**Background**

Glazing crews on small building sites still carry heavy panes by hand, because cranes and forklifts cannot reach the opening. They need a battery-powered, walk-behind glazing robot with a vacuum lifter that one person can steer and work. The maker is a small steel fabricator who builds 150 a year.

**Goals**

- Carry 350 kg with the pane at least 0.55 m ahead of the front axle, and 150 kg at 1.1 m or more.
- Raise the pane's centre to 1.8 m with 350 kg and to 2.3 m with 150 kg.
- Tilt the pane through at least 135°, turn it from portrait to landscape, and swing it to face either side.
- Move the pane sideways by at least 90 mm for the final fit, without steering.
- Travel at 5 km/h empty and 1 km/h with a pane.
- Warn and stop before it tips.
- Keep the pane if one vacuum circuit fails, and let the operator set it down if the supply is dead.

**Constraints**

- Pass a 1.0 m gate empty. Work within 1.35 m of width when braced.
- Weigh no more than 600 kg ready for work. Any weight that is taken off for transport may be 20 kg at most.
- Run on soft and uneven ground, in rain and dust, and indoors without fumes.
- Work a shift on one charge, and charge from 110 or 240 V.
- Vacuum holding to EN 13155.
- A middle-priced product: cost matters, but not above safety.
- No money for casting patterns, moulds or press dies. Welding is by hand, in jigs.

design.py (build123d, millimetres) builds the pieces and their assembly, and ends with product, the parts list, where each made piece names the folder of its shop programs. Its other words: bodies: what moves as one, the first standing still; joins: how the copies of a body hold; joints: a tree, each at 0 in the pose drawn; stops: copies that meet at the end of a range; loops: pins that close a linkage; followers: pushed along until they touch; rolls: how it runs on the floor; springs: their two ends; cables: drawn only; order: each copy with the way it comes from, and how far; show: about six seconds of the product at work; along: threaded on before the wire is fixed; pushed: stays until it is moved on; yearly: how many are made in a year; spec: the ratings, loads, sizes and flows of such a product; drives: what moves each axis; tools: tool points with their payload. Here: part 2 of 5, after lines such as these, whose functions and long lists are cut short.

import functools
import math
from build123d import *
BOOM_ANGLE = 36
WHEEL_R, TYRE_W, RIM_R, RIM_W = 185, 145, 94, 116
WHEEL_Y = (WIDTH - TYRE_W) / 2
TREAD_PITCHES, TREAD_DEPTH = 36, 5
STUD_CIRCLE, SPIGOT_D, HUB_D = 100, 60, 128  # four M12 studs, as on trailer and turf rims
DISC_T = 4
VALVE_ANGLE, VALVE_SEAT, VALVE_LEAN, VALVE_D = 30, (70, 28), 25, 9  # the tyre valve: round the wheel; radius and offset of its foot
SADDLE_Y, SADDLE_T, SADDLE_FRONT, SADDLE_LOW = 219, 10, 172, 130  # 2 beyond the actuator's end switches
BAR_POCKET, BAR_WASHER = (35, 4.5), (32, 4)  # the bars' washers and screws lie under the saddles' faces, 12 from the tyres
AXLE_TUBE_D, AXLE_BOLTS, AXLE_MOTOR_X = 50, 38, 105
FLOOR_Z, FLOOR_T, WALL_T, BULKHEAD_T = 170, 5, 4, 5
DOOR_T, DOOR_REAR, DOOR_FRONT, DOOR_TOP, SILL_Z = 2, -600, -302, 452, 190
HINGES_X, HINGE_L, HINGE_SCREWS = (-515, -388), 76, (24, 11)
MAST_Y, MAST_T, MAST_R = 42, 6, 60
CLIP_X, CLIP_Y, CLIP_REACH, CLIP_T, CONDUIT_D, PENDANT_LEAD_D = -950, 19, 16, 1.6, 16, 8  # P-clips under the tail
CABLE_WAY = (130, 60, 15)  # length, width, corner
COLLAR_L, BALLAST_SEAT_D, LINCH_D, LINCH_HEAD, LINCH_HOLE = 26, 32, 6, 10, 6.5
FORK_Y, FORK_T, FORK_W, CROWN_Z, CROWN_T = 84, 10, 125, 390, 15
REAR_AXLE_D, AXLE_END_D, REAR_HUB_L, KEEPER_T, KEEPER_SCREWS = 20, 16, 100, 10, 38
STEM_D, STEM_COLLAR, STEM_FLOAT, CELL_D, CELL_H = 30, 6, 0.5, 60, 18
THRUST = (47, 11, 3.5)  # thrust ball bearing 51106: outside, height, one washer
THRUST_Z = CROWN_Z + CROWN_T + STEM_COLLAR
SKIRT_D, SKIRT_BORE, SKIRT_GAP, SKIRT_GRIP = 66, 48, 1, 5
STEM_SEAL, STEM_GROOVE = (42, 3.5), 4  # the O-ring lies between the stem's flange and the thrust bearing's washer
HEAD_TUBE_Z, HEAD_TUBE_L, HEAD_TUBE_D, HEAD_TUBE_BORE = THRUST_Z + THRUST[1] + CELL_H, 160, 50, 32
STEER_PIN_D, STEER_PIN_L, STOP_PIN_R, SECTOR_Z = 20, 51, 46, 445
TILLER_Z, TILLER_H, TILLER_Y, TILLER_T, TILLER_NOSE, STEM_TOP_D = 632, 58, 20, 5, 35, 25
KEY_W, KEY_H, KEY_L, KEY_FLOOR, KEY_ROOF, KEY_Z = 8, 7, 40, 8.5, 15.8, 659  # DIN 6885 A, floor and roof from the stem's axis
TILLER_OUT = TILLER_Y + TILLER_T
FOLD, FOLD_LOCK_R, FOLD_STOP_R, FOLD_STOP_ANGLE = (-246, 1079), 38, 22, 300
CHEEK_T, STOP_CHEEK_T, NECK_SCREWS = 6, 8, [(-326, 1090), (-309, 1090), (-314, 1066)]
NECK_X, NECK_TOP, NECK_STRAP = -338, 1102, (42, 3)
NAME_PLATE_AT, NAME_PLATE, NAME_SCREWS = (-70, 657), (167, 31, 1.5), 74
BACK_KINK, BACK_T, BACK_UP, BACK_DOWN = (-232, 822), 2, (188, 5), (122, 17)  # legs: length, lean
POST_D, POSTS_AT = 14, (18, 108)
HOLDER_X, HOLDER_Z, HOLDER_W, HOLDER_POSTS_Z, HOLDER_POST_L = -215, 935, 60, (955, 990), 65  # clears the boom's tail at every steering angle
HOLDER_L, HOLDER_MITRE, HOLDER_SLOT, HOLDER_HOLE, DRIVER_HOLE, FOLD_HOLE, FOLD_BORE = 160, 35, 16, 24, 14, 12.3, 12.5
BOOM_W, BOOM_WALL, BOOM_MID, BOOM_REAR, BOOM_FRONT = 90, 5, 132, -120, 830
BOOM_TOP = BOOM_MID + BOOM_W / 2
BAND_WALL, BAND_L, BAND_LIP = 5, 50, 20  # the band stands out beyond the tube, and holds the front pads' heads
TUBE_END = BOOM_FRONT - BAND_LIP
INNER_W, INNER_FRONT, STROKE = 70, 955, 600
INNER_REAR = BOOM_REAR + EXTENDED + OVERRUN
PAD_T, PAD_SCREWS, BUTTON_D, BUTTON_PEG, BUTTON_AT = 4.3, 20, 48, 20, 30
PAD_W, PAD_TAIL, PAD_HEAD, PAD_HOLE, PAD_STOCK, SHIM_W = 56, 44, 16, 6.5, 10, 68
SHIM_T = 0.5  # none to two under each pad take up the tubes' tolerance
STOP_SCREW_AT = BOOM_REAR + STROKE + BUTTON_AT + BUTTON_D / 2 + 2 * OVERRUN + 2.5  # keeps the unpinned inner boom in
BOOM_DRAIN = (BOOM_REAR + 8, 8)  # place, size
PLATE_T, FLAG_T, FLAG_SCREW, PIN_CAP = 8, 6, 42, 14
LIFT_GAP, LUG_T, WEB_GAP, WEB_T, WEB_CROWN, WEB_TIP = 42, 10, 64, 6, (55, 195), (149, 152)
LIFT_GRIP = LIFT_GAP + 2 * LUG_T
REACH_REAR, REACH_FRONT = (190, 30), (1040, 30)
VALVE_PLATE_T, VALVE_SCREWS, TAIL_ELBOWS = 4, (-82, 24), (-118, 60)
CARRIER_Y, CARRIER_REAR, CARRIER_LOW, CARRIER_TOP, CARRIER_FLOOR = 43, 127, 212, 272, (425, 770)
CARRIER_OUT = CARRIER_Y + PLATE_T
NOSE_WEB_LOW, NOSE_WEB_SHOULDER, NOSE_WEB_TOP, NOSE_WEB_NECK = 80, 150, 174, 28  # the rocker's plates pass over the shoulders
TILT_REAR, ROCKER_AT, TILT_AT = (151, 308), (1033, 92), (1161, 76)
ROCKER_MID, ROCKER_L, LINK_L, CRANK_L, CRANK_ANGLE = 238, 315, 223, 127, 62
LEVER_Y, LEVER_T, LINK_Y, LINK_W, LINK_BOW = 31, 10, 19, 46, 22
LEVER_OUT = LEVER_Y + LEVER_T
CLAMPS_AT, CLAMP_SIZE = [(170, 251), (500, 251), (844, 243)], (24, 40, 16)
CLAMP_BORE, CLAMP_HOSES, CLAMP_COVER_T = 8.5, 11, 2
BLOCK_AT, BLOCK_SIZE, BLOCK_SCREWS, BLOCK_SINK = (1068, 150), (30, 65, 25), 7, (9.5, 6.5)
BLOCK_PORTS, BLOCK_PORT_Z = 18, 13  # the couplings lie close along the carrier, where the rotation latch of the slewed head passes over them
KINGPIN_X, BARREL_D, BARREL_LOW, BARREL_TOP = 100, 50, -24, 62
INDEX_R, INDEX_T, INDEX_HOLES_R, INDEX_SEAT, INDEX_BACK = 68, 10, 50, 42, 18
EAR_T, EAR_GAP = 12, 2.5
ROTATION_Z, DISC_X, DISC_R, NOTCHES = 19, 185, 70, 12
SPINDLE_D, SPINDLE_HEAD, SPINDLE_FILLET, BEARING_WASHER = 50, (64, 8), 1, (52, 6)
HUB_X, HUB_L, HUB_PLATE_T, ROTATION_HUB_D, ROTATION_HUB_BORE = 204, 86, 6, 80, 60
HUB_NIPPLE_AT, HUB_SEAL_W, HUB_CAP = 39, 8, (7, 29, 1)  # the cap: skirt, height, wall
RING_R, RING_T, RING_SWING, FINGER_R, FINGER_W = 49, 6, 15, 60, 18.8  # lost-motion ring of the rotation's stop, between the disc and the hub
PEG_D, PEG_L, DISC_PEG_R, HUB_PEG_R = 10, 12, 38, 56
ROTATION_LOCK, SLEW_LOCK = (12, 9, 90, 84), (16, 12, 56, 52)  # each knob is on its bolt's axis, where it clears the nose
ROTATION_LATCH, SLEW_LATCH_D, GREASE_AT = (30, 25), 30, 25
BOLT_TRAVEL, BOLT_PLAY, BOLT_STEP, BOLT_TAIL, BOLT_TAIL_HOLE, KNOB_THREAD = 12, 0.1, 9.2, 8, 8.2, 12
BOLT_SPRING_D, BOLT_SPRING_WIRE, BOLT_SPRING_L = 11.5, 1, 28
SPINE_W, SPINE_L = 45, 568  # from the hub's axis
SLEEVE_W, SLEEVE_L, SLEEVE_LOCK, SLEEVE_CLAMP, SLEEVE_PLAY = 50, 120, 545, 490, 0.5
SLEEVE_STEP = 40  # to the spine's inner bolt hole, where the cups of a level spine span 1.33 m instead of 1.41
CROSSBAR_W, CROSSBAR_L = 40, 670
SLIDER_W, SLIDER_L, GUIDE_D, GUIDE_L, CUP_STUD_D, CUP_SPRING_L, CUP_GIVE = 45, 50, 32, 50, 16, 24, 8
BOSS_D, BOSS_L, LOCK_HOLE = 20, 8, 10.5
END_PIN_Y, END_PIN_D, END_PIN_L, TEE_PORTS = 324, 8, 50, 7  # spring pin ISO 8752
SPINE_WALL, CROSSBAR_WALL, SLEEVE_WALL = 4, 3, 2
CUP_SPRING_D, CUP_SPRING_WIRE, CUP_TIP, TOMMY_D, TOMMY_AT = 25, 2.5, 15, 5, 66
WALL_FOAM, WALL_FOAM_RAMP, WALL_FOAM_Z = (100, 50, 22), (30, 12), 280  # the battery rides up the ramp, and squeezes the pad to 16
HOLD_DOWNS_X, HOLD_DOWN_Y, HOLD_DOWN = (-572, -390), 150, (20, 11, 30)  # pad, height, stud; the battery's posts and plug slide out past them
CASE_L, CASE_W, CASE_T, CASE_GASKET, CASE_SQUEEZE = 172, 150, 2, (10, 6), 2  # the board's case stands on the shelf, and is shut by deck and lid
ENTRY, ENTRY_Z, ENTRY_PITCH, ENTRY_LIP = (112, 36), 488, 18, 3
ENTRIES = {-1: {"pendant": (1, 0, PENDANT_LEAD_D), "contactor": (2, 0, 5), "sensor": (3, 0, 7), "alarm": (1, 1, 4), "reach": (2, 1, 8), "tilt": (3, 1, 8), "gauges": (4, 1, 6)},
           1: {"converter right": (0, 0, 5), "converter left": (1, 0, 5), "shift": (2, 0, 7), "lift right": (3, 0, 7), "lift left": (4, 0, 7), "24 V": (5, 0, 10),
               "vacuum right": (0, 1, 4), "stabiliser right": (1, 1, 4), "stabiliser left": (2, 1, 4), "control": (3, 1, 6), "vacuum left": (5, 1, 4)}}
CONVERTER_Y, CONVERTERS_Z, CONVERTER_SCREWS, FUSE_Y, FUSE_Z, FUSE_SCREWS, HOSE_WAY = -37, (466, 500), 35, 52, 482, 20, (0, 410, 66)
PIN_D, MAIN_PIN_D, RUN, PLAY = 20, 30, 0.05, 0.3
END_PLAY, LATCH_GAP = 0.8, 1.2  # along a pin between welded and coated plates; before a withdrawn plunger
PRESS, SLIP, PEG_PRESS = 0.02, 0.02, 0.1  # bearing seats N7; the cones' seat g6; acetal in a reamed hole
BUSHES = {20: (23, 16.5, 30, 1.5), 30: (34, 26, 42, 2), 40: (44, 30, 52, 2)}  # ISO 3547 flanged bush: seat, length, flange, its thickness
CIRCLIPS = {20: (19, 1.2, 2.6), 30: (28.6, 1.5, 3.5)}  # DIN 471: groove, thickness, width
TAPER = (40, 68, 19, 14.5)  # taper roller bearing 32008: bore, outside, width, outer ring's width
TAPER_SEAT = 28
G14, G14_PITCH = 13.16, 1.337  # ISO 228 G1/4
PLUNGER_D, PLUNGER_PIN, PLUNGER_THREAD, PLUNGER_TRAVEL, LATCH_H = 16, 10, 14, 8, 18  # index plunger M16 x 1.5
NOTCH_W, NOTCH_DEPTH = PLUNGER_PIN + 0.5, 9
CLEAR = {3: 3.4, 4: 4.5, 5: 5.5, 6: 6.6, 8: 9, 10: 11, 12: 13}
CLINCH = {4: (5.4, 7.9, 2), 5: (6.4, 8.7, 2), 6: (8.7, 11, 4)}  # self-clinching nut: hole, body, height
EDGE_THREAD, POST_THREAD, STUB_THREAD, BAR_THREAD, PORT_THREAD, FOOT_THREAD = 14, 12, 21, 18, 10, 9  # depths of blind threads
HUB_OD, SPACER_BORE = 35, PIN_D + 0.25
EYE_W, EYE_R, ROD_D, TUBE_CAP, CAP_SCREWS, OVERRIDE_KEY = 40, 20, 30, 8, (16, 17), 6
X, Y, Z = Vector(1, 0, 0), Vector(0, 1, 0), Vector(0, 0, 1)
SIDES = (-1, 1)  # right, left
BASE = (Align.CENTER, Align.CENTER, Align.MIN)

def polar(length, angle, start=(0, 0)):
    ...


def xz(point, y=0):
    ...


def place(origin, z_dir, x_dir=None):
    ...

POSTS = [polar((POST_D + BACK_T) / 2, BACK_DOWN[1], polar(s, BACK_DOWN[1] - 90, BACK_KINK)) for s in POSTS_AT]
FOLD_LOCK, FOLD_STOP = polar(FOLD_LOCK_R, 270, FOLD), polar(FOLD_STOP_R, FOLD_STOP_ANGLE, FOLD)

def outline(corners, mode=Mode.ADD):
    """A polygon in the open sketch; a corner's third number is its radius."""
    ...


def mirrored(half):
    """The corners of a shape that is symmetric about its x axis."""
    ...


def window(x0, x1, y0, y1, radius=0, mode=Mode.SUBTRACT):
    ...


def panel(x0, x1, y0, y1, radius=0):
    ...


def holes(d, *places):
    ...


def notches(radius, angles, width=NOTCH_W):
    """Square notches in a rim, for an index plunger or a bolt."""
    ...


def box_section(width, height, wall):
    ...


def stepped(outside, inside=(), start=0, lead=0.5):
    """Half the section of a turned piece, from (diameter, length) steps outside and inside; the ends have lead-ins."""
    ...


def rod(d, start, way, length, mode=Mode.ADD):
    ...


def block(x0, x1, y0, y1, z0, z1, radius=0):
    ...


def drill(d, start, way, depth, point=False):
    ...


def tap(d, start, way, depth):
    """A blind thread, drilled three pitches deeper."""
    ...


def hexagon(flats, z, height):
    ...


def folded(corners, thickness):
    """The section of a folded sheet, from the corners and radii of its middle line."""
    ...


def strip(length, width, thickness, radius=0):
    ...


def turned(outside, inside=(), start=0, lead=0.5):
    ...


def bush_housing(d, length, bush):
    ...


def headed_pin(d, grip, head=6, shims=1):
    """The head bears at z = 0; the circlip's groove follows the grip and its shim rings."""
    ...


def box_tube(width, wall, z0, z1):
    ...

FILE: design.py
# ======== Fork and tiller
def make_fork_crown():
    with BuildPart() as crown:
        with BuildSketch():
            RectangleRounded(FORK_W, 2 * (FORK_Y + FORK_T), 3)
            holes(35 + PLAY, (0, 0))
        extrude(amount=CROWN_T)
    return crown.part


LEG_LOW = WHEEL_R - AXLE_END_D / 2


def make_fork_leg():
    with BuildPart() as leg:
        with BuildSketch():
            outline([(-FORK_W / 2, LEG_LOW, 5), (FORK_W / 2, LEG_LOW, 5), (FORK_W / 2, CROWN_Z), (-FORK_W / 2, CROWN_Z)])
            with Locations((0, WHEEL_R - 10 - PLAY / 2)):
                SlotCenterToCenter(20, AXLE_END_D + 0.4, rotation=90, mode=Mode.SUBTRACT)
        extrude(amount=FORK_T)
        for s in SIDES:
            tap(5, (s * KEEPER_SCREWS, LEG_LOW, FORK_T / 2), Y, EDGE_THREAD)
    return leg.part


def make_axle_keeper():
    with BuildPart() as keeper:
        with BuildSketch():
            Rectangle(FORK_W - 15, FORK_T)
            holes(CLEAR[5], *[(s * KEEPER_SCREWS, 0) for s in SIDES])
        extrude(amount=KEEPER_T)
    return keeper.part


def make_rear_axle():
    end = (AXLE_END_D, FORK_T + 2)
    return turned([end, (REAR_AXLE_D - RUN, 2 * FORK_Y - END_PLAY), end], start=-FORK_Y + END_PLAY / 2 - end[1])


def make_axle_spacer():
    length = FORK_Y - (REAR_HUB_L + END_PLAY) / 2
    return turned([(28, length)], [(SPACER_BORE, length)])


HEAD_TUBE_TOP = HEAD_TUBE_Z + HEAD_TUBE_L
SPACER_Z = HEAD_TUBE_TOP + BUSHES[STEM_D][3]
TILLER_TOP = TILLER_Z + TILLER_H


def make_stem():
    with BuildPart() as stem:
        with BuildSketch(Plane.XZ):
            stepped([(35, CROWN_T), (THRUST[0], STEM_COLLAR - STEM_GROOVE), (STEM_SEAL[0], STEM_GROOVE), (STEM_D - RUN, TILLER_Z - THRUST_Z), (STEM_TOP_D - RUN, TILLER_H - 3), (16, 5), (20, 29)], start=CROWN_Z, lead=1.5)
        revolve(axis=Axis.Z)
        with BuildSketch(Plane((KEY_FLOOR, 0, KEY_Z), x_dir=Z, z_dir=X)):
            SlotOverall(KEY_L, KEY_W - PRESS)
        extrude(amount=KEY_H, mode=Mode.SUBTRACT)
    return stem.part


SKIRT_L = STEM_COLLAR - SKIRT_GAP + THRUST[1]
SKIRT_NIPPLE_Z = SKIRT_L - THRUST[1] / 2


def make_bearing_skirt():
    """It hangs on the load cell round the thrust bearing, and clears the fork, so that it takes none of the cell's load."""
    with BuildPart() as skirt:
        add(turned([(SKIRT_D, SKIRT_L + SKIRT_GRIP)], [(SKIRT_BORE, SKIRT_L), (CELL_D - PEG_PRESS, SKIRT_GRIP)]))
        drill(6, (SKIRT_D / 2, 0, SKIRT_NIPPLE_Z), -X, SKIRT_D / 4)
    return skirt.part


def make_steering_stop():
    with BuildPart() as stop:
        Cylinder(STEER_PIN_D / 2, STEER_PIN_L, align=BASE)
    return stop.part


def make_stem_spacer():
    length = TILLER_Z - SPACER_Z - STEM_FLOAT
    return turned([(40, length)], [(STEM_D + 0.2, length)])


def make_tiller_block():
    with BuildPart() as hub:
        block(-25, TILLER_NOSE, -TILLER_Y, TILLER_Y, 0, TILLER_H)
        drill(STEM_TOP_D, (0, 0, 0), Z, TILLER_H)
        Box(KEY_ROOF, KEY_W + RUN, TILLER_H, align=(Align.MIN, Align.CENTER, Align.MIN), mode=Mode.SUBTRACT)
        drill(8, (TILLER_NOSE, 0, KEY_Z - TILLER_Z), -X, TILLER_NOSE - KEY_ROOF)
    return hub.part


def name_screws():
    return [(NAME_PLATE_AT[0] + s * NAME_SCREWS, NAME_PLATE_AT[1]) for s in SIDES]


def make_name_plate():
    with BuildPart() as plate:
        with BuildSketch():
            with Locations(NAME_PLATE_AT):
                SlotOverall(*NAME_PLATE[:2])
            holes(CLEAR[4], *name_screws())
        extrude(amount=NAME_PLATE[2])
    return plate.part


def make_tiller_side():
    with BuildPart() as side:
        with BuildSketch():
            outline([(30, TILLER_Z), (30, TILLER_TOP), (-72, TILLER_TOP, 15), (-180, 800, 150), (-181, 1000, 150), (-226, 1112, 25), (-296, 1098, 20), (-296, 1030, 25), (-251, 1015, 10), polar(2, 180, BACK_KINK), (-199, 702), (-169, 692, 12), (-169, TILLER_Z, 3)])
            holes(FOLD_HOLE, FOLD)
            holes(NOTCH_W, *[polar(FOLD_LOCK_R, a, FOLD) for a in (180, 225, 270)])
            SlotArc(Edge.make_three_point_arc(*[polar(FOLD_STOP_R, FOLD_STOP_ANGLE - a, FOLD) for a in (0, 45, 90)]), 8.3, mode=Mode.SUBTRACT)
            holes(CLEAR[6], *POSTS)
            holes(4, *name_screws())
        extrude(amount=TILLER_T)
    return side.part


def make_tiller_web():
    return strip(110, 2 * TILLER_Y, TILLER_T)


def make_tiller_spacer():
    return turned([(22, 2 * TILLER_Y)], [(FOLD_BORE, 2 * TILLER_Y)])


BACK_LINE = [polar(BACK_UP[0], 90 + BACK_UP[1], BACK_KINK), (*BACK_KINK, 1.5 * BACK_T), polar(BACK_DOWN[0], BACK_DOWN[1] - 90, BACK_KINK)]


def make_tiller_back():
    with BuildPart() as back:
        with BuildSketch():
            folded(BACK_LINE, BACK_T)
        extrude(amount=2 * TILLER_Y - 1)
    return back.part


def make_post():
    with BuildPart() as post:
        with BuildSketch(Plane.XZ):
            stepped([(POST_D, 2 * TILLER_Y)])
        revolve(axis=Axis.Z)
        for s in SIDES:
            tap(6, Z * TILLER_Y * (1 + s), -Z * s, POST_THREAD)
    return post.part


def make_holder_post():
    with BuildPart() as post:
        with BuildSketch(Plane.XZ):
            stepped([(POST_D, HOLDER_POST_L)])
        revolve(axis=Axis.Z)
        tap(6, Z * HOLDER_POST_L, -Z, POST_THREAD)
    return post.part


def head_cheek(thickness, lock):
    with BuildPart() as cheek:
        with BuildSketch():
            outline([(NECK_X, 1054, 3), (-314, 1047, 20), (-272, 1017, 15), (-222, 1017, 22), (-222, NECK_TOP, 22), (NECK_X, NECK_TOP)])
            holes(FOLD_HOLE, FOLD)
            holes(CLEAR[6], *NECK_SCREWS)
            holes(8, FOLD_STOP)
            if lock:
                holes(PLUNGER_D, FOLD_LOCK)
        extrude(amount=thickness)
    return cheek.part


def make_right_head_cheek():
    return head_cheek(CHEEK_T, lock=True)


def make_left_head_cheek():
    return head_cheek(STOP_CHEEK_T, lock=False)


def make_neck_strap():
    return strip(NECK_STRAP[0], 2 * TILLER_OUT + 1 + CHEEK_T + STOP_CHEEK_T, NECK_STRAP[1])


def make_pendant_holder():
    with BuildPart() as holder:
        with BuildSketch():
            box_section(HOLDER_W, HOLDER_W, SLEEVE_WALL)
            window(-HOLDER_W, 0, -HOLDER_SLOT / 2, HOLDER_SLOT / 2)  # the lead leaves with the pendant
        extrude(amount=250)
        split(bisect_by=Plane((0, 0, HOLDER_L), z_dir=xz(polar(1, 90 + HOLDER_MITRE))), keep=Keep.BOTTOM)
        for z in HOLDER_POSTS_Z:
            drill(CLEAR[6], (0, -HOLDER_W / 2, z - HOLDER_Z), Y, 4)
            drill(DRIVER_HOLE, (0, HOLDER_W / 2, z - HOLDER_Z), -Y, 4)  # for the driver
    return holder.part


def make_holder_floor():
    with BuildPart() as floor:
        with BuildSketch():
            RectangleRounded(HOLDER_W, HOLDER_W, 4)
            holes(HOLDER_HOLE, (0, 0))
            window(-HOLDER_W, 0, -HOLDER_SLOT / 2, HOLDER_SLOT / 2)
        extrude(amount=DOOR_T)
    return floor.part


# ======== Outer boom
def round_boom(u, width, offsets):
    """Points on the four faces of a tube about the boom's axis, each with its way out."""
    return [(Vector(u, 0, 0) + way * (width / 2) + X.cross(way) * offset, way) for way in (-Y, Y, Z, -Z) for offset in offsets]


BAND_MID, PAD_SCREWS_AT = BOOM_FRONT - BAND_L / 2, TUBE_END + PAD_HEAD / 2
BAND_OUT = BOOM_W / 2 + BAND_WALL
BAND_LINE = [(-BOOM_W / 2, BAND_OUT - BAND_WALL / 2), (BAND_OUT - BAND_WALL / 2, BAND_OUT - BAND_WALL / 2, 2 * BOOM_WALL + BAND_WALL / 2), (BAND_OUT - BAND_WALL / 2, -BOOM_W / 2)]


def make_outer_boom():
    with BuildPart() as boom:
        with BuildSketch(Plane.YZ.offset(BOOM_REAR)):
            box_section(BOOM_W, BOOM_W, BOOM_WALL)
        extrude(amount=TUBE_END - BOOM_REAR)
        drill(5, (STOP_SCREW_AT, BOOM_W / 2, 0), -Y, BOOM_WALL)
        drill(BOOM_DRAIN[1], (BOOM_DRAIN[0], 0, -BOOM_W / 2), Z, BOOM_WALL)
        for s in SIDES:
            drill(5, (VALVE_SCREWS[0], s * VALVE_SCREWS[1], BOOM_W / 2), -Z, BOOM_WALL)
    return boom.part


def band_screws():
    z = PAD_SCREWS_AT - BOOM_FRONT + BAND_L
    return [(way * BAND_OUT + Z.cross(way) * s * PAD_SCREWS + Z * z, way) for way in (X, Y) for s in SIDES]


def make_boom_band():
    """One of two angles, which are clamped on the tube whatever its tolerance, and welded to it and at their open corners."""
    with BuildPart() as band:
        with BuildSketch():
            folded(BAND_LINE, BAND_WALL)
        extrude(amount=BAND_L)
        for point, way in band_screws():
            drill(6, point, -way, BAND_WALL)
    return band.part


def make_boom_cap():
    return strip(BOOM_W, BOOM_W, BOOM_WALL, 10)


def make_boom_cheek():
    with BuildPart() as cheek:
        with BuildSketch():
            outline([(-46, -53, 42), (212, 4, 30), (314, 98, 20), (296, 143, 15), (-46, 143, 15)])
            holes(MAIN_PIN_D, (0, 0))
            holes(6, (0, FLAG_SCREW))
            holes(PIN_D + 0.25, REACH_REAR)
            for d, point in ((70, (70, 38)), (50, (146, 57)), (38, (214, 70))):
                holes(d, point)
        extrude(amount=PLATE_T)
    return cheek.part


def make_lift_web():
    half = [(BOOM_W / 2, BOOM_TOP, 8), (BOOM_W / 2, 96), (85, 116, 20), (WEB_TIP[0], 116), WEB_TIP, (*WEB_CROWN, 10)]
    with BuildPart() as web:
        with BuildSketch():
            outline(half + [(-c[0], *c[1:]) for c in reversed(half)])
        extrude(amount=WEB_T)
    return web.part


def make_lift_lug():
    with BuildPart() as lug:
        with BuildSketch():
            outline([(-WEB_GAP / 2, 28), (-WEB_GAP / 2, -24, 20), (WEB_GAP / 2, -24, 20), (WEB_GAP / 2, 28)])
            holes(PIN_D + 0.25, (0, 0))
        extrude(amount=LUG_T)
    return lug.part


def make_lift_strap():
    return strip(98, WEB_GAP + WEB_T, WALL_T)


def make_main_pin():
    return turned([(MAIN_PIN_D - RUN, BOOM_W + 2 * PLATE_T + FLAG_T + 8)], lead=1)


def make_pin_flag():
    with BuildPart() as flag:
        with BuildSketch():
            outline([(-29, -24, 22), (29, -24, 22), (9, FLAG_SCREW + 11, 8), (-9, FLAG_SCREW + 11, 8)])
            holes(MAIN_PIN_D + 0.25, (0, 0))
            holes(CLEAR[6], (0, FLAG_SCREW))
        extrude(amount=FLAG_T)
    return flag.part


def make_cheek_pin():
    return headed_pin(PIN_D, BOOM_W + 2 * PLATE_T, PIN_CAP, shims=2)


def make_lift_pin():
    return headed_pin(PIN_D, LIFT_GRIP)


def make_nose_pin():
    return headed_pin(PIN_D, 2 * CARRIER_OUT, PIN_CAP)


def make_lever_pin():
    return headed_pin(PIN_D, 2 * LEVER_OUT, PIN_CAP)


EYE_SPACER_L = CARRIER_Y - EYE_W / 2 - END_PLAY


def make_eye_spacer():
    return turned([(30, EYE_SPACER_L)], [(SPACER_BORE, EYE_SPACER_L)])


def make_front_pad():
    """It slides on z = 0. Its thin tail bears in the tube's mouth; its head lies before the tube's end and takes the screws' tips, 4.8 under the sliding face."""
    with BuildPart() as pad:
        with BuildSketch():
            panel(-PAD_TAIL, PAD_HEAD, -PAD_W / 2, PAD_W / 2, 2)
            holes(PAD_HOLE, *[(PAD_HEAD / 2, s * PAD_SCREWS) for s in SIDES])
        extrude(amount=PAD_T + BOOM_WALL)
        with BuildSketch(Plane.XY.offset(PAD_T)):
            panel(-PAD_TAIL, 0, -PAD_W / 2, PAD_W / 2)
        extrude(amount=BOOM_WALL, mode=Mode.SUBTRACT)
    return pad.part


def make_front_shim():
    with BuildPart() as shim:
        with BuildSketch():
            panel(-PAD_TAIL, BAND_LIP, -SHIM_W / 2, SHIM_W / 2, 3)
            window(-PLAY, PAD_HEAD + PLAY, -PAD_W / 2 - PLAY, PAD_W / 2 + PLAY)  # hangs on the pad's head
        extrude(amount=SHIM_T)
    return shim.part


def make_rear_shim():
    with BuildPart() as shim:
        with BuildSketch():
            Circle(BUTTON_D / 2)
            holes(BUTTON_PEG + 0.5, (0, 0))
        extrude(amount=SHIM_T)
    return shim.part


def make_rear_pad():
    return turned([(BUTTON_PEG + PEG_PRESS, BOOM_WALL), (BUTTON_D, PAD_T)], start=-BOOM_WALL)


def make_valve_plate():
    u, y = TAIL_ELBOWS
    with BuildPart() as plate:
        with BuildSketch():
            outline(mirrored([(u - 14, y + 14, 5), (u + 14, y + 14, 5), (u + 14, 40, 5), (32, 40, 5)]))
            holes(G14, *[(u, s * y) for s in SIDES])
            holes(CLEAR[5], *[(VALVE_SCREWS[0], s * VALVE_SCREWS[1]) for s in SIDES])
        extrude(amount=VALVE_PLATE_T)
    return plate.part


# ======== Inner boom and nose
def make_inner_boom():
    with BuildPart() as boom:
        with BuildSketch(Plane.YZ.offset(INNER_REAR)):
            box_section(INNER_W, INNER_W, BOOM_WALL)
        extrude(amount=INNER_FRONT - INNER_REAR)
        for point, way in round_boom(INNER_REAR + BUTTON_AT, INNER_W, (0,)):
            drill(BUTTON_PEG, point, -way, BOOM_WALL + 1)
    return boom.part


PACKER, PACKER_STOCK = (52, INNER_W - 20), 10


def make_packer():
    """The pair is faced on the tube, so that the carriers stand at their distance whatever the stock."""
    return strip(*PACKER, CARRIER_Y - INNER_W / 2)


def make_nose_web():
    """Welded across the tube's end, with side seams that fill the gaps to the packers, and to both carriers: it keeps the tube square when the slewed load twists the nose."""
    with BuildPart() as web:
        with BuildSketch():
            outline(mirrored([(NOSE_WEB_LOW, CARRIER_Y), (NOSE_WEB_SHOULDER, CARRIER_Y), (NOSE_WEB_SHOULDER, NOSE_WEB_NECK, 4), (NOSE_WEB_TOP, NOSE_WEB_NECK, 4)]))
        extrude(amount=PLATE_T)
    return web.part


def carrier_side():
    outline([(CARRIER_REAR, CARRIER_LOW, 8), (800, CARRIER_LOW, 30), (849, 203, 20), (896, 203, 8), (904, 98, 10), (985, 60, 40), (1030, -4, 24), (1215, 46, 26), (1185, 128, 40), (1033, 213, 300), (870, CARRIER_TOP, 400), (182, CARRIER_TOP, 10), (175, 332, 22), (CARRIER_REAR, 332, 22)])
    holes(PIN_D + 0.25, TILT_REAR, ROCKER_AT, TILT_AT, REACH_FRONT)


def block_screws():
    return [polar(s * BLOCK_SCREWS, -BOOM_ANGLE, BLOCK_AT) for s in SIDES]


def make_right_carrier():
    with BuildPart() as side:
        with BuildSketch():
            carrier_side()
            holes(5, *CLAMPS_AT, *block_screws())
        extrude(amount=PLATE_T)
    return side.part


def make_left_carrier():
    with BuildPart() as side:
        with BuildSketch():
            carrier_side()
        extrude(amount=PLATE_T)
    return side.part


def make_carrier_floor():
    return strip(CARRIER_FLOOR[1] - CARRIER_FLOOR[0], 2 * CARRIER_Y, WALL_T)


def make_carrier_end():
    return strip(62, 2 * CARRIER_Y, MAST_T)


def make_hose_clamp():
    with BuildPart() as clamp:
        Box(*CLAMP_SIZE, align=BASE)
        for s in SIDES:
            drill(CLAMP_BORE, (-CLAMP_SIZE[0], s * CLAMP_HOSES, CLAMP_SIZE[2] / 2), X, 2 * CLAMP_SIZE[0])
        drill(CLEAR[5], (0, 0, 0), Z, CLAMP_SIZE[2])
    return clamp.part


def make_clamp_cover():
    with BuildPart() as cover:
        with BuildSketch():
            RectangleRounded(*CLAMP_SIZE[:2], 2)
            holes(CLEAR[5], (0, 0))
        extrude(amount=CLAMP_COVER_T)
    return cover.part


def make_coupling_block():
    with BuildPart() as body:
        Box(*BLOCK_SIZE, align=BASE)
        for s in SIDES:
            drill(G14, (-BLOCK_SIZE[0], s * BLOCK_PORTS, BLOCK_PORT_Z), X, 2 * BLOCK_SIZE[0])
            drill(CLEAR[5], (s * BLOCK_SCREWS, 0, 0), Z, BLOCK_SIZE[2])
            drill(BLOCK_SINK[0], (s * BLOCK_SCREWS, 0, BLOCK_SIZE[2]), -Z, BLOCK_SINK[1])
    return body.part


# ======== Tilt linkage and head
def make_rocker_plate():
    with BuildPart() as plate:
        with BuildSketch():
            outline(mirrored([(-26, 26.5, 25), (ROCKER_L + 20, 19.5, 19)]))
            holes(HUB_OD + PLAY, (0, 0))
            holes(PIN_D + 0.25, (ROCKER_MID, 0), (ROCKER_L, 0))
        extrude(amount=LEVER_T)
    return plate.part


def make_rocker_web():
    with BuildPart() as web:
        with BuildSketch():
            panel(30, 180, -LEVER_Y, LEVER_Y)
            with Locations((105, 0)), GridLocations(48, 0, 3, 1):
                SlotOverall(40, 32, mode=Mode.SUBTRACT)
        extrude(amount=MAST_T)
    return web.part


def make_wide_hub():
    return bush_housing(HUB_OD, 2 * LEVER_OUT, PIN_D)


def make_link_hub():
    return bush_housing(HUB_OD, 2 * (LINK_Y + LEVER_T), PIN_D)


def make_link_plate():
    with BuildPart() as plate:
        with BuildSketch():
            SlotArc(Edge.make_three_point_arc((0, 0), (LINK_L / 2, LINK_BOW), (LINK_L, 0)), LINK_W + 4)
            holes(HUB_OD + PLAY, (0, 0), (LINK_L, 0))
        extrude(amount=LEVER_T)
    return plate.part


BRACKET_FRONT = KINGPIN_X - BARREL_D / 2


def make_bracket_side():
    with BuildPart() as side:
        with BuildSketch():
            waist = BRACKET_FRONT - 9  # the upper ear swings past it
            outline([(-42, BARREL_LOW - 2, 24), (BRACKET_FRONT, BARREL_LOW), (BRACKET_FRONT, BARREL_TOP - INDEX_T), (waist, BARREL_TOP - 2, 6), (waist, 82, 8), (83, 96, 10), (80, 136, 19), (44, 136, 19)])
            holes(HUB_OD + PLAY, (0, 0))
            holes(PIN_D + 0.25, polar(CRANK_L, CRANK_ANGLE))
        extrude(amount=LEVER_T)
    return side.part


def make_bracket_front():
    return strip(BARREL_TOP - INDEX_T - BARREL_LOW, 2 * LEVER_Y, LEVER_T)


def make_kingpin_barrel():
    length = BARREL_TOP - BARREL_LOW
    return turned([(BARREL_D, length - INDEX_T), (INDEX_SEAT, INDEX_T)], [(BUSHES[MAIN_PIN_D][0], length)], -length / 2)


def make_index_plate():
    """Its tongue is welded to the bracket's front. Bolt and holes take 17 kN, with 350 kg slewed a quarter and the head pitched a quarter."""
    with BuildPart() as plate:
        with BuildSketch():
            Circle(INDEX_R)
            window(-2 * INDEX_R, -INDEX_BACK, -INDEX_R, INDEX_R)
            panel(-BARREL_D / 2 - LEVER_T, 0, 1 - LEVER_Y, LEVER_Y - 1)
            holes(INDEX_SEAT + PLAY, (0, 0))
            holes(SLEW_LOCK[0] + PLAY, *[polar(INDEX_HOLES_R, a) for a in range(-90, 91, 45)])
        extrude(amount=INDEX_T)
    return plate.part


def yoke_ear():
    outline(mirrored([(-28, 28, 27), (DISC_X - KINGPIN_X, 32)]))
    holes(MAIN_PIN_D, (0, 0))


def make_lower_ear():
    with BuildPart() as ear:
        with BuildSketch():
            yoke_ear()
        extrude(amount=EAR_T)
    return ear.part


def make_upper_ear():
    with BuildPart() as ear:
        with BuildSketch():
            yoke_ear()
            holes(SLEW_LATCH_D + PLAY, (INDEX_HOLES_R, 0))
        extrude(amount=EAR_T)
    return ear.part


def bolt_bore(lock):
    d, _, length, depth = lock
    drill(d, (0, 0, 0), Z, depth)
    drill(BOLT_TAIL_HOLE, (0, 0, 0), Z, length)


def make_slew_latch():
    with BuildPart() as latch:
        Cylinder(SLEW_LATCH_D / 2, SLEW_LOCK[2], align=BASE)
        bolt_bore(SLEW_LOCK)
    return latch.part


def lock_bolt(lock):
    """Its housing's mouth is at z = 0. The ball knob stops it one way, and the step inside its spring the other."""
    d, out, length, depth = lock
    return turned([(d - BOLT_PLAY, out + depth - BOLT_SPRING_L), (BOLT_STEP, BOLT_SPRING_L - BOLT_TRAVEL), (BOLT_TAIL, BOLT_TRAVEL + length - depth), (6, 3), (BOLT_TAIL, KNOB_THREAD - 3)], start=-out, lead=1)


def make_slew_bolt():
    return lock_bolt(SLEW_LOCK)


def make_rotation_bolt():
    return lock_bolt(ROTATION_LOCK)


def make_bolt_spring():
    return ring(BOLT_SPRING_D - 2 * BOLT_SPRING_WIRE, BOLT_SPRING_D, BOLT_SPRING_L)


KINGPIN_GRIP = BARREL_TOP - BARREL_LOW + 2 * (EAR_GAP + EAR_T)


def make_kingpin():
    return headed_pin(MAIN_PIN_D, KINGPIN_GRIP)


def make_rotation_disc():
    with BuildPart() as disc:
        with BuildSketch():
            Circle(DISC_R)
            holes(SPINDLE_D + PLAY, (0, 0))
            holes(PEG_D + PLAY, (DISC_PEG_R, 0))
            notches(DISC_R, [k * 360 / NOTCHES for k in range(NOTCHES)], ROTATION_LOCK[0] + 0.5)
        extrude(amount=EAR_T)
    return disc.part

def make_stop_ring():
    """The frame's peg meets its finger at 165 degrees, and turns it until its slot ends on the disc's peg, at 180."""
    with BuildPart() as stop:
        with BuildSketch():
            Circle(RING_R)
            panel(-FINGER_W / 2, FINGER_W / 2, -FINGER_R, 0, 2)
            holes(SPINDLE_D + 0.5, (0, 0))
            SlotArc(Edge.make_three_point_arc(*[polar(DISC_PEG_R, k * RING_SWING) for k in (-1, 0, 1)]), PEG_D + PLAY, mode=Mode.SUBTRACT)
        extrude(amount=RING_T)
    return stop.part


def make_rotation_peg():
    with BuildPart() as peg:
        Cylinder(PEG_D / 2, PEG_L, align=BASE)
    return peg.part


REAR_BEARING_X, FRONT_BEARING_X = HUB_X + TAPER_SEAT, HUB_X + HUB_L - TAPER_SEAT
SPINDLE_SHOULDER = REAR_BEARING_X - TAPER[2] - DISC_X


def make_spindle():
    """Its head lies behind the disc, so that the pane hangs on the shoulder, and not on the weld. At the rear cone 350 kg give 75 MPa,
    and the tilt drive's cut-off, 3300 N m at most, 525 MPa against a yield of 650."""
    head, seal, seat = SPINDLE_HEAD[0] / 2, SPINDLE_D / 2, (TAPER[0] - SLIP) / 2
    back, seat_end = -SPINDLE_HEAD[1], FRONT_BEARING_X + TAPER[2] - 2 - DISC_X
    relief_end, tip = seat_end + 5, seat_end + 36
    with BuildPart() as spindle:
        with BuildSketch(Plane.XZ):
            outline([(0, back), (head - 1.5, back), (head, back + 1.5), (head, 0), (seal, 0), (seal, SPINDLE_SHOULDER - 2), (seal - 1, SPINDLE_SHOULDER), (seat, SPINDLE_SHOULDER, SPINDLE_FILLET),
                     (seat, seat_end - 1), (seat - 1, seat_end), (8, seat_end), (8, relief_end), (10, relief_end), (10, tip - 1.5), (8.5, tip), (0, tip)])
        revolve(axis=Axis.Z)
    return spindle.part


def make_bearing_washer():
    return ring(20.5, *BEARING_WASHER)


# ======== Cup frame
def make_rotation_hub():
    """Each seat takes a bearing's cup, and before it the lip seal or the cap."""
    seat = (TAPER[1] - PRESS, TAPER_SEAT)
    with BuildPart() as hub:
        add(turned([(ROTATION_HUB_D, HUB_L)], [seat, (ROTATION_HUB_BORE, HUB_L - 2 * TAPER_SEAT), seat]))
        drill(6, (ROTATION_HUB_D / 2, 0, HUB_NIPPLE_AT), -X, ROTATION_HUB_D / 4)
    return hub.part


def make_hub_plate():
    with BuildPart() as plate:
        with BuildSketch():
            Circle(DISC_R - 2)
            holes(ROTATION_HUB_D + PLAY, (0, 0))
            holes(PEG_D + PLAY, (0, HUB_PEG_R))
        extrude(amount=HUB_PLATE_T)
    return plate.part


def make_hub_strap():
    with BuildPart() as strap:
        with BuildSketch():
            outline([(54, 0, 58), (16, 95, 6), (-16, 95, 6), (-54, 0, 58), (-16, -95, 6), (16, -95, 6)])
            holes(ROTATION_HUB_D + PLAY, (0, 0))
        extrude(amount=HUB_PLATE_T)
    return strap.part


def make_spine():
    with BuildPart() as spine:
        add(box_tube(SPINE_W, SPINE_WALL, ROTATION_HUB_D / 2, SPINE_L))
        for z in (SLEEVE_LOCK, SLEEVE_LOCK - SLEEVE_STEP):
            drill(LOCK_HOLE, (0, SPINE_W, z), -Y, 2 * SPINE_W)
    return spine.part


LATCH_FOOT = HUB_X + HUB_PLATE_T - DISC_X - EAR_T / 2  # from the bolt's axis to the spine


def make_rotation_latch():
    depth, width = ROTATION_LATCH
    with BuildPart() as latch:
        block(LATCH_FOOT - depth, LATCH_FOOT, -width / 2, width / 2, 0, ROTATION_LOCK[2])
        bolt_bore(ROTATION_LOCK)
        drill(5, (LATCH_FOOT - depth, 0, GREASE_AT), X, depth - LATCH_FOOT)
    return latch.part


def make_spine_sleeve():
    with BuildPart() as sleeve:
        add(box_tube(SLEEVE_W, SLEEVE_WALL, SPINE_L - SLEEVE_L, SPINE_L))
        drill(LOCK_HOLE, (0, SLEEVE_W, SLEEVE_LOCK), -Y, 2 * SLEEVE_W)  # a shoulder screw carries the crossbar; the lever only takes up the play
        drill(CLEAR[8], (0, SLEEVE_W / 2, SLEEVE_CLAMP), -Y, 4)
    return sleeve.part


def make_crossbar():
    """A spring pin through each end keeps the cups on, should their clamps slip."""
    with BuildPart() as bar:
        add(box_tube(CROSSBAR_W, CROSSBAR_WALL, -CROSSBAR_L / 2, CROSSBAR_L / 2))
        for s in SIDES:
            drill(END_PIN_D, (0, CROSSBAR_W / 2, s * END_PIN_Y), -Y, CROSSBAR_W)
    return bar.part


def make_cup_slider():
    with BuildPart() as slider:
        add(box_tube(SLIDER_W, SLEEVE_WALL, -SLIDER_L / 2, SLIDER_L / 2))
        drill(CLEAR[8], (-SLIDER_W / 2, 0, 0), X, 4)
    return slider.part


def make_lever_boss():
    with BuildPart() as boss:
        with BuildSketch(Plane.XZ):
            stepped([(BOSS_D, BOSS_L)])
        revolve(axis=Axis.Z)
        drill(8, (0, 0, 0), Z, BOSS_L)
    return boss.part


def make_stud_guide():
    return turned([(GUIDE_D, GUIDE_L)], [(CUP_STUD_D, GUIDE_L)])


def make_cup_stud():
    with BuildPart() as stud:
        with BuildSketch(Plane.XZ):
            stepped([(12, 16), (9.4, 4), (CUP_STUD_D - RUN, GUIDE_L + CUP_GIVE), (19.5, CUP_SPRING_L - CUP_GIVE), (9.4, 3), (12, CUP_TIP - 3)], start=-20, lead=1.2)
        revolve(axis=Axis.Z)
        drill(TOMMY_D, (0, 10, TOMMY_AT), -Y, 20)  # for a tommy bar
    return stud.part


def make_cup_spring():
    with BuildPart() as spring:
        Cylinder(CUP_SPRING_D / 2, CUP_SPRING_L, align=BASE)
        drill(CUP_SPRING_D - 2 * CUP_SPRING_WIRE, (0, 0, 0), Z, CUP_SPRING_L)
    return spring.part


# ======== Standard parts
BUTTON_HEADS = {4: (7.6, 2.2, 2.5), 5: (9.5, 2.75, 3), 6: (10.5, 3.3, 4), 8: (14, 4.4, 5), 10: (17.5, 5.5, 6)}  # ISO 7380: head, height, key
CAP_HEADS = {3: (5.5, 3, 2.5), 5: (8.5, 5, 4), 10: (16, 10, 8)}  # ISO 4762
HEXAGONS = {8: (13, 5.3, 6.8), 10: (16, 6.4, 8.4), 12: (18, 7.5, 10.8), 16: (24, 10, 8), 20: (30, 12.5, 18)}  # flats, head, nut (M16: thin)
THIN_NUTS = {6: (10, 3), 12: (18, 6)}  # ISO 4035


@functools.cache
def button_screw(d, length):
    head, height, key = BUTTON_HEADS[d]
    with BuildPart() as screw:
        with BuildSketch(Plane.XZ):
            outline([(0, -length), (d / 2, -length), (d / 2, 0), (head / 2, 0), (head / 2, 0.4 * height, 0.3 * height), (0.4 * d, height), (0, height)])
        revolve(axis=Axis.Z)
        with BuildSketch(Plane.XY.offset(height)):
            RegularPolygon(key / 2, 6, major_radius=False)
        extrude(amount=-0.6 * height, mode=Mode.SUBTRACT)
    return screw.part


@functools.cache
def cap_screw(d, length):
    head, height, key = CAP_HEADS[d]
    with BuildPart() as screw:
        Cylinder(head / 2, height, align=BASE)
        rod(d, (0, 0, 0), -Z, length)
        with BuildSketch(Plane.XY.offset(height)):
            RegularPolygon(key / 2, 6, major_radius=False)
        extrude(amount=-0.55 * height, mode=Mode.SUBTRACT)
    return screw.part


COUNTERSUNK = (6, 13.44, 3.72, 4)  # ISO 10642: thread, head, height, key


def countersunk_screw(length):
    d, head, height, key = COUNTERSUNK
    with BuildPart() as screw:
        with BuildSketch(Plane.XZ):
            outline([(0, -length), (d / 2, -length), (d / 2, -height), (head / 2, 0), (0, 0)])
        revolve(axis=Axis.Z)
        with BuildSketch():
            RegularPolygon(key / 2, 6, major_radius=False)
        extrude(amount=-2.5, mode=Mode.SUBTRACT)
    return screw.part


def make_bar_washer():
    (outside, t), head, bore = BAR_WASHER, COUNTERSUNK[1] / 2, CLEAR[6] / 2
    with BuildPart() as washer:
        with BuildSketch(Plane.XZ):
            outline([(bore, 0), (outside / 2, 0), (outside / 2, t - 0.5), (outside / 2 - 0.5, t), (head, t), (bore, t - head + bore)])
        revolve(axis=Axis.Z)
    return washer.part


@functools.cache
def hex_bolt(d, length):
    with BuildPart() as bolt:
        hexagon(HEXAGONS[d][0], 0, HEXAGONS[d][1])
        rod(d, (0, 0, 0), -Z, length)
    return bolt.part


def make_shoulder_screw():
    """ISO 7379, 10 x 50: its nut stops on the shoulder, and leaves the sleeve round it unpinched."""
    with BuildPart() as screw:
        add(turned([(8, 13), (10, SLEEVE_W), (16, 7)], start=-SLEEVE_W - 13))
        with BuildSketch(Plane.XY.offset(7)):
            RegularPolygon(2.5, 6, major_radius=False)
        extrude(amount=-4.2, mode=Mode.SUBTRACT)
    return screw.part


def set_screw(d, length):
    with BuildPart() as screw:
        rod(d, (0, 0, 0), -Z, length)
        with BuildSketch():
            RegularPolygon(d / 4, 6, major_radius=False)
        extrude(amount=-0.4 * d, mode=Mode.SUBTRACT)
    return screw.part


@functools.cache
def nut(d, nylon=False):
    flats, _, height = HEXAGONS[d]
    with BuildPart() as body:
        hexagon(flats, 0, height)
        if nylon:
            rod(0.94 * flats, Z * height, Z, 0.3 * d)
        drill(d, (0, 0, 0), Z, 2 * d)
    return body.part


def thin_nut(d):
    flats, height = THIN_NUTS[d]
    with BuildPart() as body:
        hexagon(flats, 0, height)
        drill(d, (0, 0, 0), Z, height)
    return body.part


@functools.cache
def ring(bore, outside, thickness):
    with BuildPart() as body:
        Cylinder(outside / 2, thickness, align=BASE)
        drill(bore, (0, 0, 0), Z, thickness)
    return body.part


def spring_pin(d, length, wall=1.5):
    with BuildPart() as pin:
        Cylinder(d / 2, length)
        chamfer(pin.edges().filter_by(GeomType.CIRCLE), wall / 2)
        Cylinder(d / 2 - wall, length, mode=Mode.SUBTRACT)
        with Locations((0, -d / 2, 0)):
            Box(1, d, length, mode=Mode.SUBTRACT)
    return pin.part


@functools.cache
def clinch_nut(d):
    hole, outside, height = CLINCH[d]
    with BuildPart() as body:
        with BuildSketch(Plane.XZ):
            outline([(d / 2, -0.9), (hole / 2, -0.9), (hole / 2, 0), (outside / 2, 0), (outside / 2, height), (d / 2, height)])
        revolve(axis=Axis.Z)
    return body.part


@functools.cache
def bush(d):
    seat, length, flange, t = BUSHES[d]
    seat += 2 * PRESS  # sold oversize for an H7 seat
    with BuildPart() as body:
        with BuildSketch(Plane.XZ):
            outline([(d / 2, t), (flange / 2, t), (flange / 2, 0), (seat / 2, 0), (seat / 2, t - length + 1.2), (seat / 2 - 0.5, t - length), (d / 2, t - length)])
        revolve(axis=Axis.Z)
    return body.part


@functools.cache
def circlip(d):
    groove, thickness, width = CIRCLIPS[d]
    with BuildPart() as clip:
        with BuildSketch():
            with Locations((0, 0.2 * width)):
                Circle(groove / 2 + 0.8 * width)
            panel(-6, 6, -groove / 2 - 1.4 * width, 0)
            holes(groove, (0, 0))
            window(-1.8, 1.8, -d, 0)
        extrude(amount=thickness)
    return clip.part


def make_bearing_cup():
    with BuildPart() as cup:
        with BuildSketch(Plane.XZ):
            outline([(29, 0), (TAPER[1] / 2, 0, 1), (TAPER[1] / 2, TAPER[3]), (32.6, TAPER[3])])
        revolve(axis=Axis.Z)
    return cup.part


def make_bearing_cone():
    with BuildPart() as cone:
        with BuildSketch(Plane.XZ):
            outline([(TAPER[0] / 2, 0), (26, 0), (29.23, 1), (32.58, TAPER[3]), (30.5, TAPER[2] - 2), (27, TAPER[2] - 2), (27, TAPER[2]), (TAPER[0] / 2, TAPER[2], 1.2)])
        revolve(axis=Axis.Z)
    return cone.part


def make_hub_seal():
    """DIN 3760 AS: the air side, with the dust lip, is at z = 0."""
    shaft, seat, w = SPINDLE_D / 2, TAPER[1] / 2 + 0.1, HUB_SEAL_W
    with BuildPart() as seal:
        with BuildSketch(Plane.XZ):
            outline([(seat - 0.5, 0), (seat, 0.8), (seat, w - 0.8), (seat - 0.5, w), (seat - 2.5, w), (seat - 2.5, 2.2), (shaft + 2.4, 2.2), (shaft + 3, w - 1), (shaft + 1.8, w - 0.5),
                     (shaft - 0.3, w - 2.4), (shaft + 1.2, 2), (shaft - 0.1, 0.8), (shaft - 0.1, 0.3), (shaft + 1.8, 0)])
        revolve(axis=Axis.Z)
    return seal.part


def make_hub_cap():
    (skirt, height, wall), seat = HUB_CAP, TAPER[1] / 2 + PRESS
    with BuildPart() as cap:
        with BuildSketch(Plane.XZ):
            outline([(seat - wall, -skirt), (seat - 0.5, -skirt), (seat, 1.5 - skirt), (seat, 0), (seat + 2.5, 0, 0.9), (seat + 2.5, 2 * wall, 0.9), (seat, 2 * wall), (seat, height, 12), (0, height),
                     (0, height - wall), (seat - wall, height - wall, 12 - wall)])
        revolve(axis=Axis.Z)
    return cap.part


def make_grease_nipple():
    """DIN 71412 A, M6."""
    with BuildPart() as nipple:
        with BuildSketch(Plane.XZ):
            outline([(0, -5.5), (3, -5.5), (3, 3), (2.45, 4.4), (2.45, 5.8), (3.25, 6.8), (3.25, 7.9), (1.6, 10.5), (0, 10.5)])
        revolve(axis=Axis.Z)
        hexagon(7, 0, 3)
        drill(2.5, -Z * 5.5, Z, 8.5)
    return nipple.part


def make_stem_seal():
    bore, cord = STEM_SEAL
    with BuildPart() as seal:
        Torus((bore + cord) / 2, cord / 2)
    return seal.part


def make_thrust_bearing():
    """The shaft washer, with the balls in their cage."""
    outside, height, washer = THRUST
    return turned([(outside - 0.2, washer), (outside - 2, height - 2 * washer)], [(STEM_D, washer), (STEM_D + 2, height - 2 * washer)])


def make_ball_knob():
    with BuildPart() as knob:
        with Locations((0, 0, 10)):
            Sphere(12.5)
        split(bisect_by=Plane.XY)
        drill(BOLT_TAIL, (0, 0, 0), Z, KNOB_THREAD)
    return knob.part


def p_clip(d):
    """Its screw is at the origin, and the lead runs along y."""
    r = d / 2 + 2.3
    with BuildPart() as clip:
        with BuildSketch(Plane.XZ):
            with Locations((CLIP_REACH, r)):
                Circle(r)
            panel(-6, CLIP_REACH, 0, CLIP_T)
            holes(d, (CLIP_REACH, r))
        extrude(amount=6, both=True)
        drill(5.3, (0, 0, 0), Z, CLIP_T)
    return clip.part


def make_plunger_body():
    with BuildPart() as body:
        rod(PLUNGER_D, (0, 0, 0), -Z, PLUNGER_THREAD)
        hexagon(19, 0, 8)
        drill(PLUNGER_PIN + 0.06, Z * 8, -Z, 40)
    return body.part


def make_plunger_pin():
    tip = -PLUNGER_THREAD - PLUNGER_TRAVEL
    with BuildPart() as plunger:
        with BuildSketch(Plane.XZ):
            outline([(0, tip), (PLUNGER_PIN / 2 - 0.8, tip), (PLUNGER_PIN / 2, tip + 0.8), (PLUNGER_PIN / 2, 8.1), (9.5, 8.1), (9.5, 19, 8), (17, 27, 4), (10, 37, 8), (0, 37)])
        revolve(axis=Axis.Z)
    return plunger.part


def make_clamp_lever():
    with BuildPart() as lever:
        for x, z, width, height in ((0, 18, 11, 9), (19, 22, 10, 8), (41, 31, 12, 8), (63, 35, 12.5, 7)):
            with BuildSketch(Plane.YZ.offset(x)), Locations((0, z)):
                Ellipse(width / 2, height / 2)
        loft()
        with BuildSketch(Plane.XZ):
            outline([(0, -16), (4, -16), (4, 0), (6.5, 0), (6.5, 6), (9.2, 6), (8.2, 26, 1.5), (0, 26)])
        revolve(axis=Axis.Z)
    return lever.part


LINCH_RING, LINCH_WIRE, LINCH_WEB, LINCH_OFFSET = 41, 2.5, 1, 1.5
LINCH_PLANE = Plane(Z * 4, x_dir=X, z_dir=(0, *polar(1, 187)))


def make_linch_pin():
    with BuildPart() as pin:
        with BuildSketch(Plane.XZ):
            outline([(0, -36), (1.5, -36), (LINCH_D / 2, -32), (LINCH_D / 2, 0), (LINCH_HEAD / 2, 0), (LINCH_HEAD / 2, 8, 2), (0, 8)])
        revolve(axis=Axis.Z)
        for s in SIDES:
            drill(LINCH_WIRE + 0.1, LINCH_PLANE.from_local_coords((s * LINCH_WEB, s * LINCH_OFFSET)), X * s, 6)
    return pin.part


def make_linch_ring():
    """Its ends sit in offset holes, so that it snaps shut against the pin's side."""
    radius, drop = (LINCH_RING - LINCH_WIRE) / 2, 16
    left, right = [(s * math.sqrt(radius**2 - (drop + s * LINCH_OFFSET) ** 2), s * LINCH_OFFSET) for s in SIDES]
    with BuildLine() as wire:
        Line((LINCH_WEB, LINCH_OFFSET), right)
        ThreePointArc(right, (0, -radius - drop), left)
        Line(left, (-LINCH_WEB, -LINCH_OFFSET))
        fillet([v for v in wire.vertices() if abs(v.X) > 2 * LINCH_WEB], 4)
    with BuildPart() as spring:
        with BuildSketch(Plane(LINCH_PLANE.from_local_coords((LINCH_WEB, LINCH_OFFSET)), z_dir=X)):
            Circle(LINCH_WIRE / 2)
        sweep(path=LINCH_PLANE * wire.wires()[0])
    return spring.part


def make_key():
    with BuildPart() as key:
        with BuildSketch():
            SlotOverall(KEY_L, KEY_W)
        extrude(amount=KEY_H)
    return key.part


def make_flange_nut():
    with BuildPart() as body:
        add(nut(12, True))
        rod(26, (0, 0, 0), Z, 2.5)
        drill(12, (0, 0, 0), Z, 2.5)
    return body.part


def make_hinge():
    with BuildPart() as hinge:
        with BuildSketch(Plane.YZ):
            outline([(-19, 0), (2, 0), (2, DOOR_T), (20, DOOR_T), (20, 6, 2), (6, 6), (6, 14, 5.5), (-6, 14, 5.5), (-6, 6), (-19, 6, 2)])
        extrude(amount=HINGE_L / 2, both=True)
        for i in SIDES:
            for j in SIDES:
                drill(CLEAR[4], (i * HINGE_SCREWS[0], j * HINGE_SCREWS[1], 0), Z, 6)
    return hinge.part


def make_gland():
    with BuildPart() as gland:
        rod(16, (0, 0, 0), -Z, 8)
        hexagon(19, 0, 5)
        with BuildSketch(Plane.XZ):
            outline([(0, 5), (9, 5), (9, 22, 4), (0, 22)])
        revolve(axis=Axis.Z)
        drill(10, Z * 22, -Z, 30)
    return gland.part


def make_grommet():
    r = HOSE_WAY[2] / 2
    with BuildPart() as grommet:
        with BuildSketch(Plane.XZ):
            outline([(r - 3, -2.5, 1.5), (r + 4, -2.5, 1), (r + 4, 0), (r, 0), (r, BULKHEAD_T), (r + 4, BULKHEAD_T), (r + 4, BULKHEAD_T + 2.5, 1), (r - 3, BULKHEAD_T + 2.5, 1.5)])
        revolve(axis=Axis.Z)
    return grommet.part


def make_edge_trim():
    length, width, corner = CABLE_WAY
    with BuildPart() as trim:
        for z, thickness, lip in ((-1.5, 1.5, 4), (0, MAST_T, 0), (MAST_T, 1.5, 4)):
            with BuildSketch(Plane.XY.offset(z)):
                RectangleRounded(length + 2 * lip, width + 2 * lip, corner + lip)
                RectangleRounded(length - 3, width - 3, corner - 1.5, mode=Mode.SUBTRACT)
            extrude(amount=thickness)
    return trim.part


def entry_hole(column, row):
    return (column - 2.5) * ENTRY_PITCH, (row - 0.5) * ENTRY_PITCH


def cable_entry(end):
    with BuildPart() as entry:
        for z, thickness, lip in ((-ENTRY_LIP, ENTRY_LIP, ENTRY_LIP), (0, CASE_T, 0), (CASE_T, ENTRY_LIP, ENTRY_LIP)):
            with BuildSketch(Plane.XY.offset(z)):
                RectangleRounded(ENTRY[0] + 2 * lip, ENTRY[1] + 2 * lip, 3 + lip)
                for column, row, d in ENTRIES[end].values():
                    holes(d, entry_hole(column, row))
            extrude(amount=thickness)
    return entry.part


def make_wall_foam():
    (length, height, thickness), (run, edge) = WALL_FOAM, WALL_FOAM_RAMP
    with BuildPart() as pad:
        with BuildSketch(Plane.XZ):
            outline([(-length / 2, 0), (length / 2, 0), (length / 2, edge), (length / 2 - run, thickness), (-length / 2, thickness)])
        extrude(amount=height / 2, both=True)
    return pad.part


def make_battery_screw():
    pad, height, stud = HOLD_DOWN
    with BuildPart() as screw:
        with BuildSketch(Plane.XZ):
            outline([(0, 0), (pad / 2, 0), (pad / 2, 4, 1.5), (6, 6), (3, 6), (3, height + stud), (0, height + stud)])
        revolve(axis=Axis.Z)
        hexagon(12, 6, height - 6)
    return screw.part


def make_tee():
    with BuildPart() as tee:
        block(-14, 14, -7, 7, -4, 6, 2)
        for x, way in ((-TEE_PORTS, Z), (TEE_PORTS, Z), (0, -Z)):
            rod(13, X * x, way, 20)
        for x, way in ((-TEE_PORTS, Z), (TEE_PORTS, Z), (0, -Z)):
            drill(8, X * x, way, 20)
        drill(6, -X * TEE_PORTS, X, 2 * TEE_PORTS)
    return tee.part


def make_fitting():
    with BuildPart() as fitting:
        rod(G14, (0, 0, 0), -Z, 7)
        hexagon(17, 0, 7)
        rod(14, Z * 7, Z, 11)
        drill(8, Z * 18, -Z, 25)
    return fitting.part


def make_elbow():
    with BuildPart() as elbow:
        rod(G14, (0, 0, 0), -Z, 8)
        hexagon(17, 0, 6)
        rod(15, Z * 6, Z, 17)
        rod(14, Z * 15, X, 24)
        drill(8, Z * 19, -Z, 27)
        drill(8, Z * 15, X, 24)
    return elbow.part


def make_cup_coupling():
    with BuildPart() as collar:
        with BuildSketch(Plane.XY):
            outline([(10, 7), (10, 9.5, 1), (28, 9.5, 1), (32, 6), (32, 4), (24, 4), (24, 7)])
        revolve(axis=Axis.X)
    return collar.part


def make_coupling():
    with BuildPart() as coupling:
        rod(G14, (0, 0, 0), -Z, 8)
        with BuildSketch(Plane.XZ):
            outline([(0, 0), (9, 0), (9, 7), (12, 7, 1), (12, 24, 1), (8, 24), (8, 46), (6, 46), (6, 56), (0, 56)])
        revolve(axis=Axis.Z)
        drill(8, Z * 56, -Z, 64)
    return coupling.part


# ======== Bought units
def make_tyre():
    half, crown = TYRE_W / 2, WHEEL_R - TREAD_DEPTH
    rows = ((0, 0, 0), (24, 0.5, 3), (47, 0, 11))  # across, stagger, drop
    with BuildPart() as tyre:
        with BuildSketch(Plane.XZ):
            outline(mirrored([(77, RIM_W / 2 - 4), (RIM_R, RIM_W / 2 - 4), (125, half + 3, 60), (crown - 7, half - 6, 22), (crown, 18, 150)]))
        revolve(axis=Axis.Z)
        lugs = []
        for z, stagger, drop in rows:
            step = Face(Wire.make_polygon([(0, *p) for p in ((-15, -12), (8, -12), (8, -3), (14, 3), (14, 11), (-9, 11), (-9, 3), (-15, -3))]))
            lug = Solid.extrude(step, -X * 11)
            for s in SIDES if z else (1,):
                lugs += [Rot(Z=(k + stagger) * 360 / TREAD_PITCHES) * Pos(WHEEL_R - 0.6 - drop / 2, 0, s * z * 1.08) * Rot(Y=-s * drop * 1.6) * lug for k in range(TREAD_PITCHES)]
        add(lugs)
    return tyre.part


def rim_band():
    edge = RIM_W / 2
    outline(mirrored([(77, edge - 4), (RIM_R, edge - 4), (RIM_R, edge + 1, 2), (82, edge + 3, 4), (74, edge - 4, 3), (74, 32, 3), (69, 24, 3)]))


VALVE_STEM = place(xz(VALVE_SEAT), xz(polar(1, 90 + VALVE_LEAN)), Y)


def make_tyre_valve():
    with BuildPart() as valve:
        with BuildSketch(Plane.XZ):
            outline([(0, -3), (VALVE_D / 2, -3), (VALVE_D / 2, 6), (3.8, 18), (3.8, 20), (4.6, 20), (4.6, 32, 2), (0, 32)])
        revolve(axis=Axis.Z)
    return valve.part


def valve_hole():
    drill(VALVE_D, (VALVE_STEM * Pos(0, 0, -3)).position, xz(polar(1, 90 + VALVE_LEAN)), 20)


def wheel_studs():
    return [polar(STUD_CIRCLE / 2, 45 + 90 * k) for k in range(4)]


def make_front_rim():
    with BuildPart() as rim:
        with BuildSketch(Plane.XZ):
            rim_band()
            panel(SPIGOT_D / 2 + 0.1, 72, 0, DISC_T)
        revolve(axis=Axis.Z)
        for point in wheel_studs():
            drill(CLEAR[12], (*point, 0), Z, DISC_T)
        valve_hole()
    return rim.part


def make_rear_rim():
    with BuildPart() as rim:
        with BuildSketch(Plane.XZ):
            rim_band()
            panel(20, 72, -DISC_T, DISC_T)
            panel(REAR_AXLE_D / 2, 26, -REAR_HUB_L / 2, REAR_HUB_L / 2)
        revolve(axis=Axis.Z)
        valve_hole()
    return rim.part


AXLE_END = WHEEL_Y - 22


def make_transaxle():
    with BuildPart() as axle:
        with BuildSketch(Plane.XZ):
            outline(mirrored([(-80, 90, 76), (AXLE_MOTOR_X + 58, 52, 48)]))
        extrude(amount=40, both=True)
        rod(AXLE_TUBE_D, -Y * AXLE_END, Y, 2 * AXLE_END)
        rod(110, (AXLE_MOTOR_X, 40, 0), Y, 150)  # motor
        rod(127, (AXLE_MOTOR_X, -40, 0), -Y, 60)  # brake
        for s in SIDES:
            block(-52, 52, s * (SADDLE_Y - 8) - 8, s * (SADDLE_Y - 8) + 8, -52, 52)
            drill(25.05, Y * s * AXLE_END, -Y * s, AXLE_END - 50)
            drill(35, Y * s * (AXLE_END - 20), -Y * s, 10.2)
            for i in SIDES:
                for j in SIDES:
                    drill(10, (i * AXLE_BOLTS, s * SADDLE_Y, j * AXLE_BOLTS), -Y * s, 16)
    return axle.part


def make_half_shaft():
    with BuildPart() as shaft:
        with BuildSketch(Plane.XZ):
            inner = AXLE_END - WHEEL_Y
            outline([(0, -250), (12.5, -250), (12.5, inner - 30.1), (17, inner - 30.1), (17, inner - 20.1), (12.5, inner - 20.1), (12.5, inner + 1), (25, inner + 1), (25, -10), (HUB_D / 2, -10), (HUB_D / 2, 0), (SPIGOT_D / 2, 0), (SPIGOT_D / 2, 16, 4), (0, 16)])
        revolve(axis=Axis.Z)
        for point in wheel_studs():
            rod(12, (*point, 0), Z, 20)
    return shaft.part
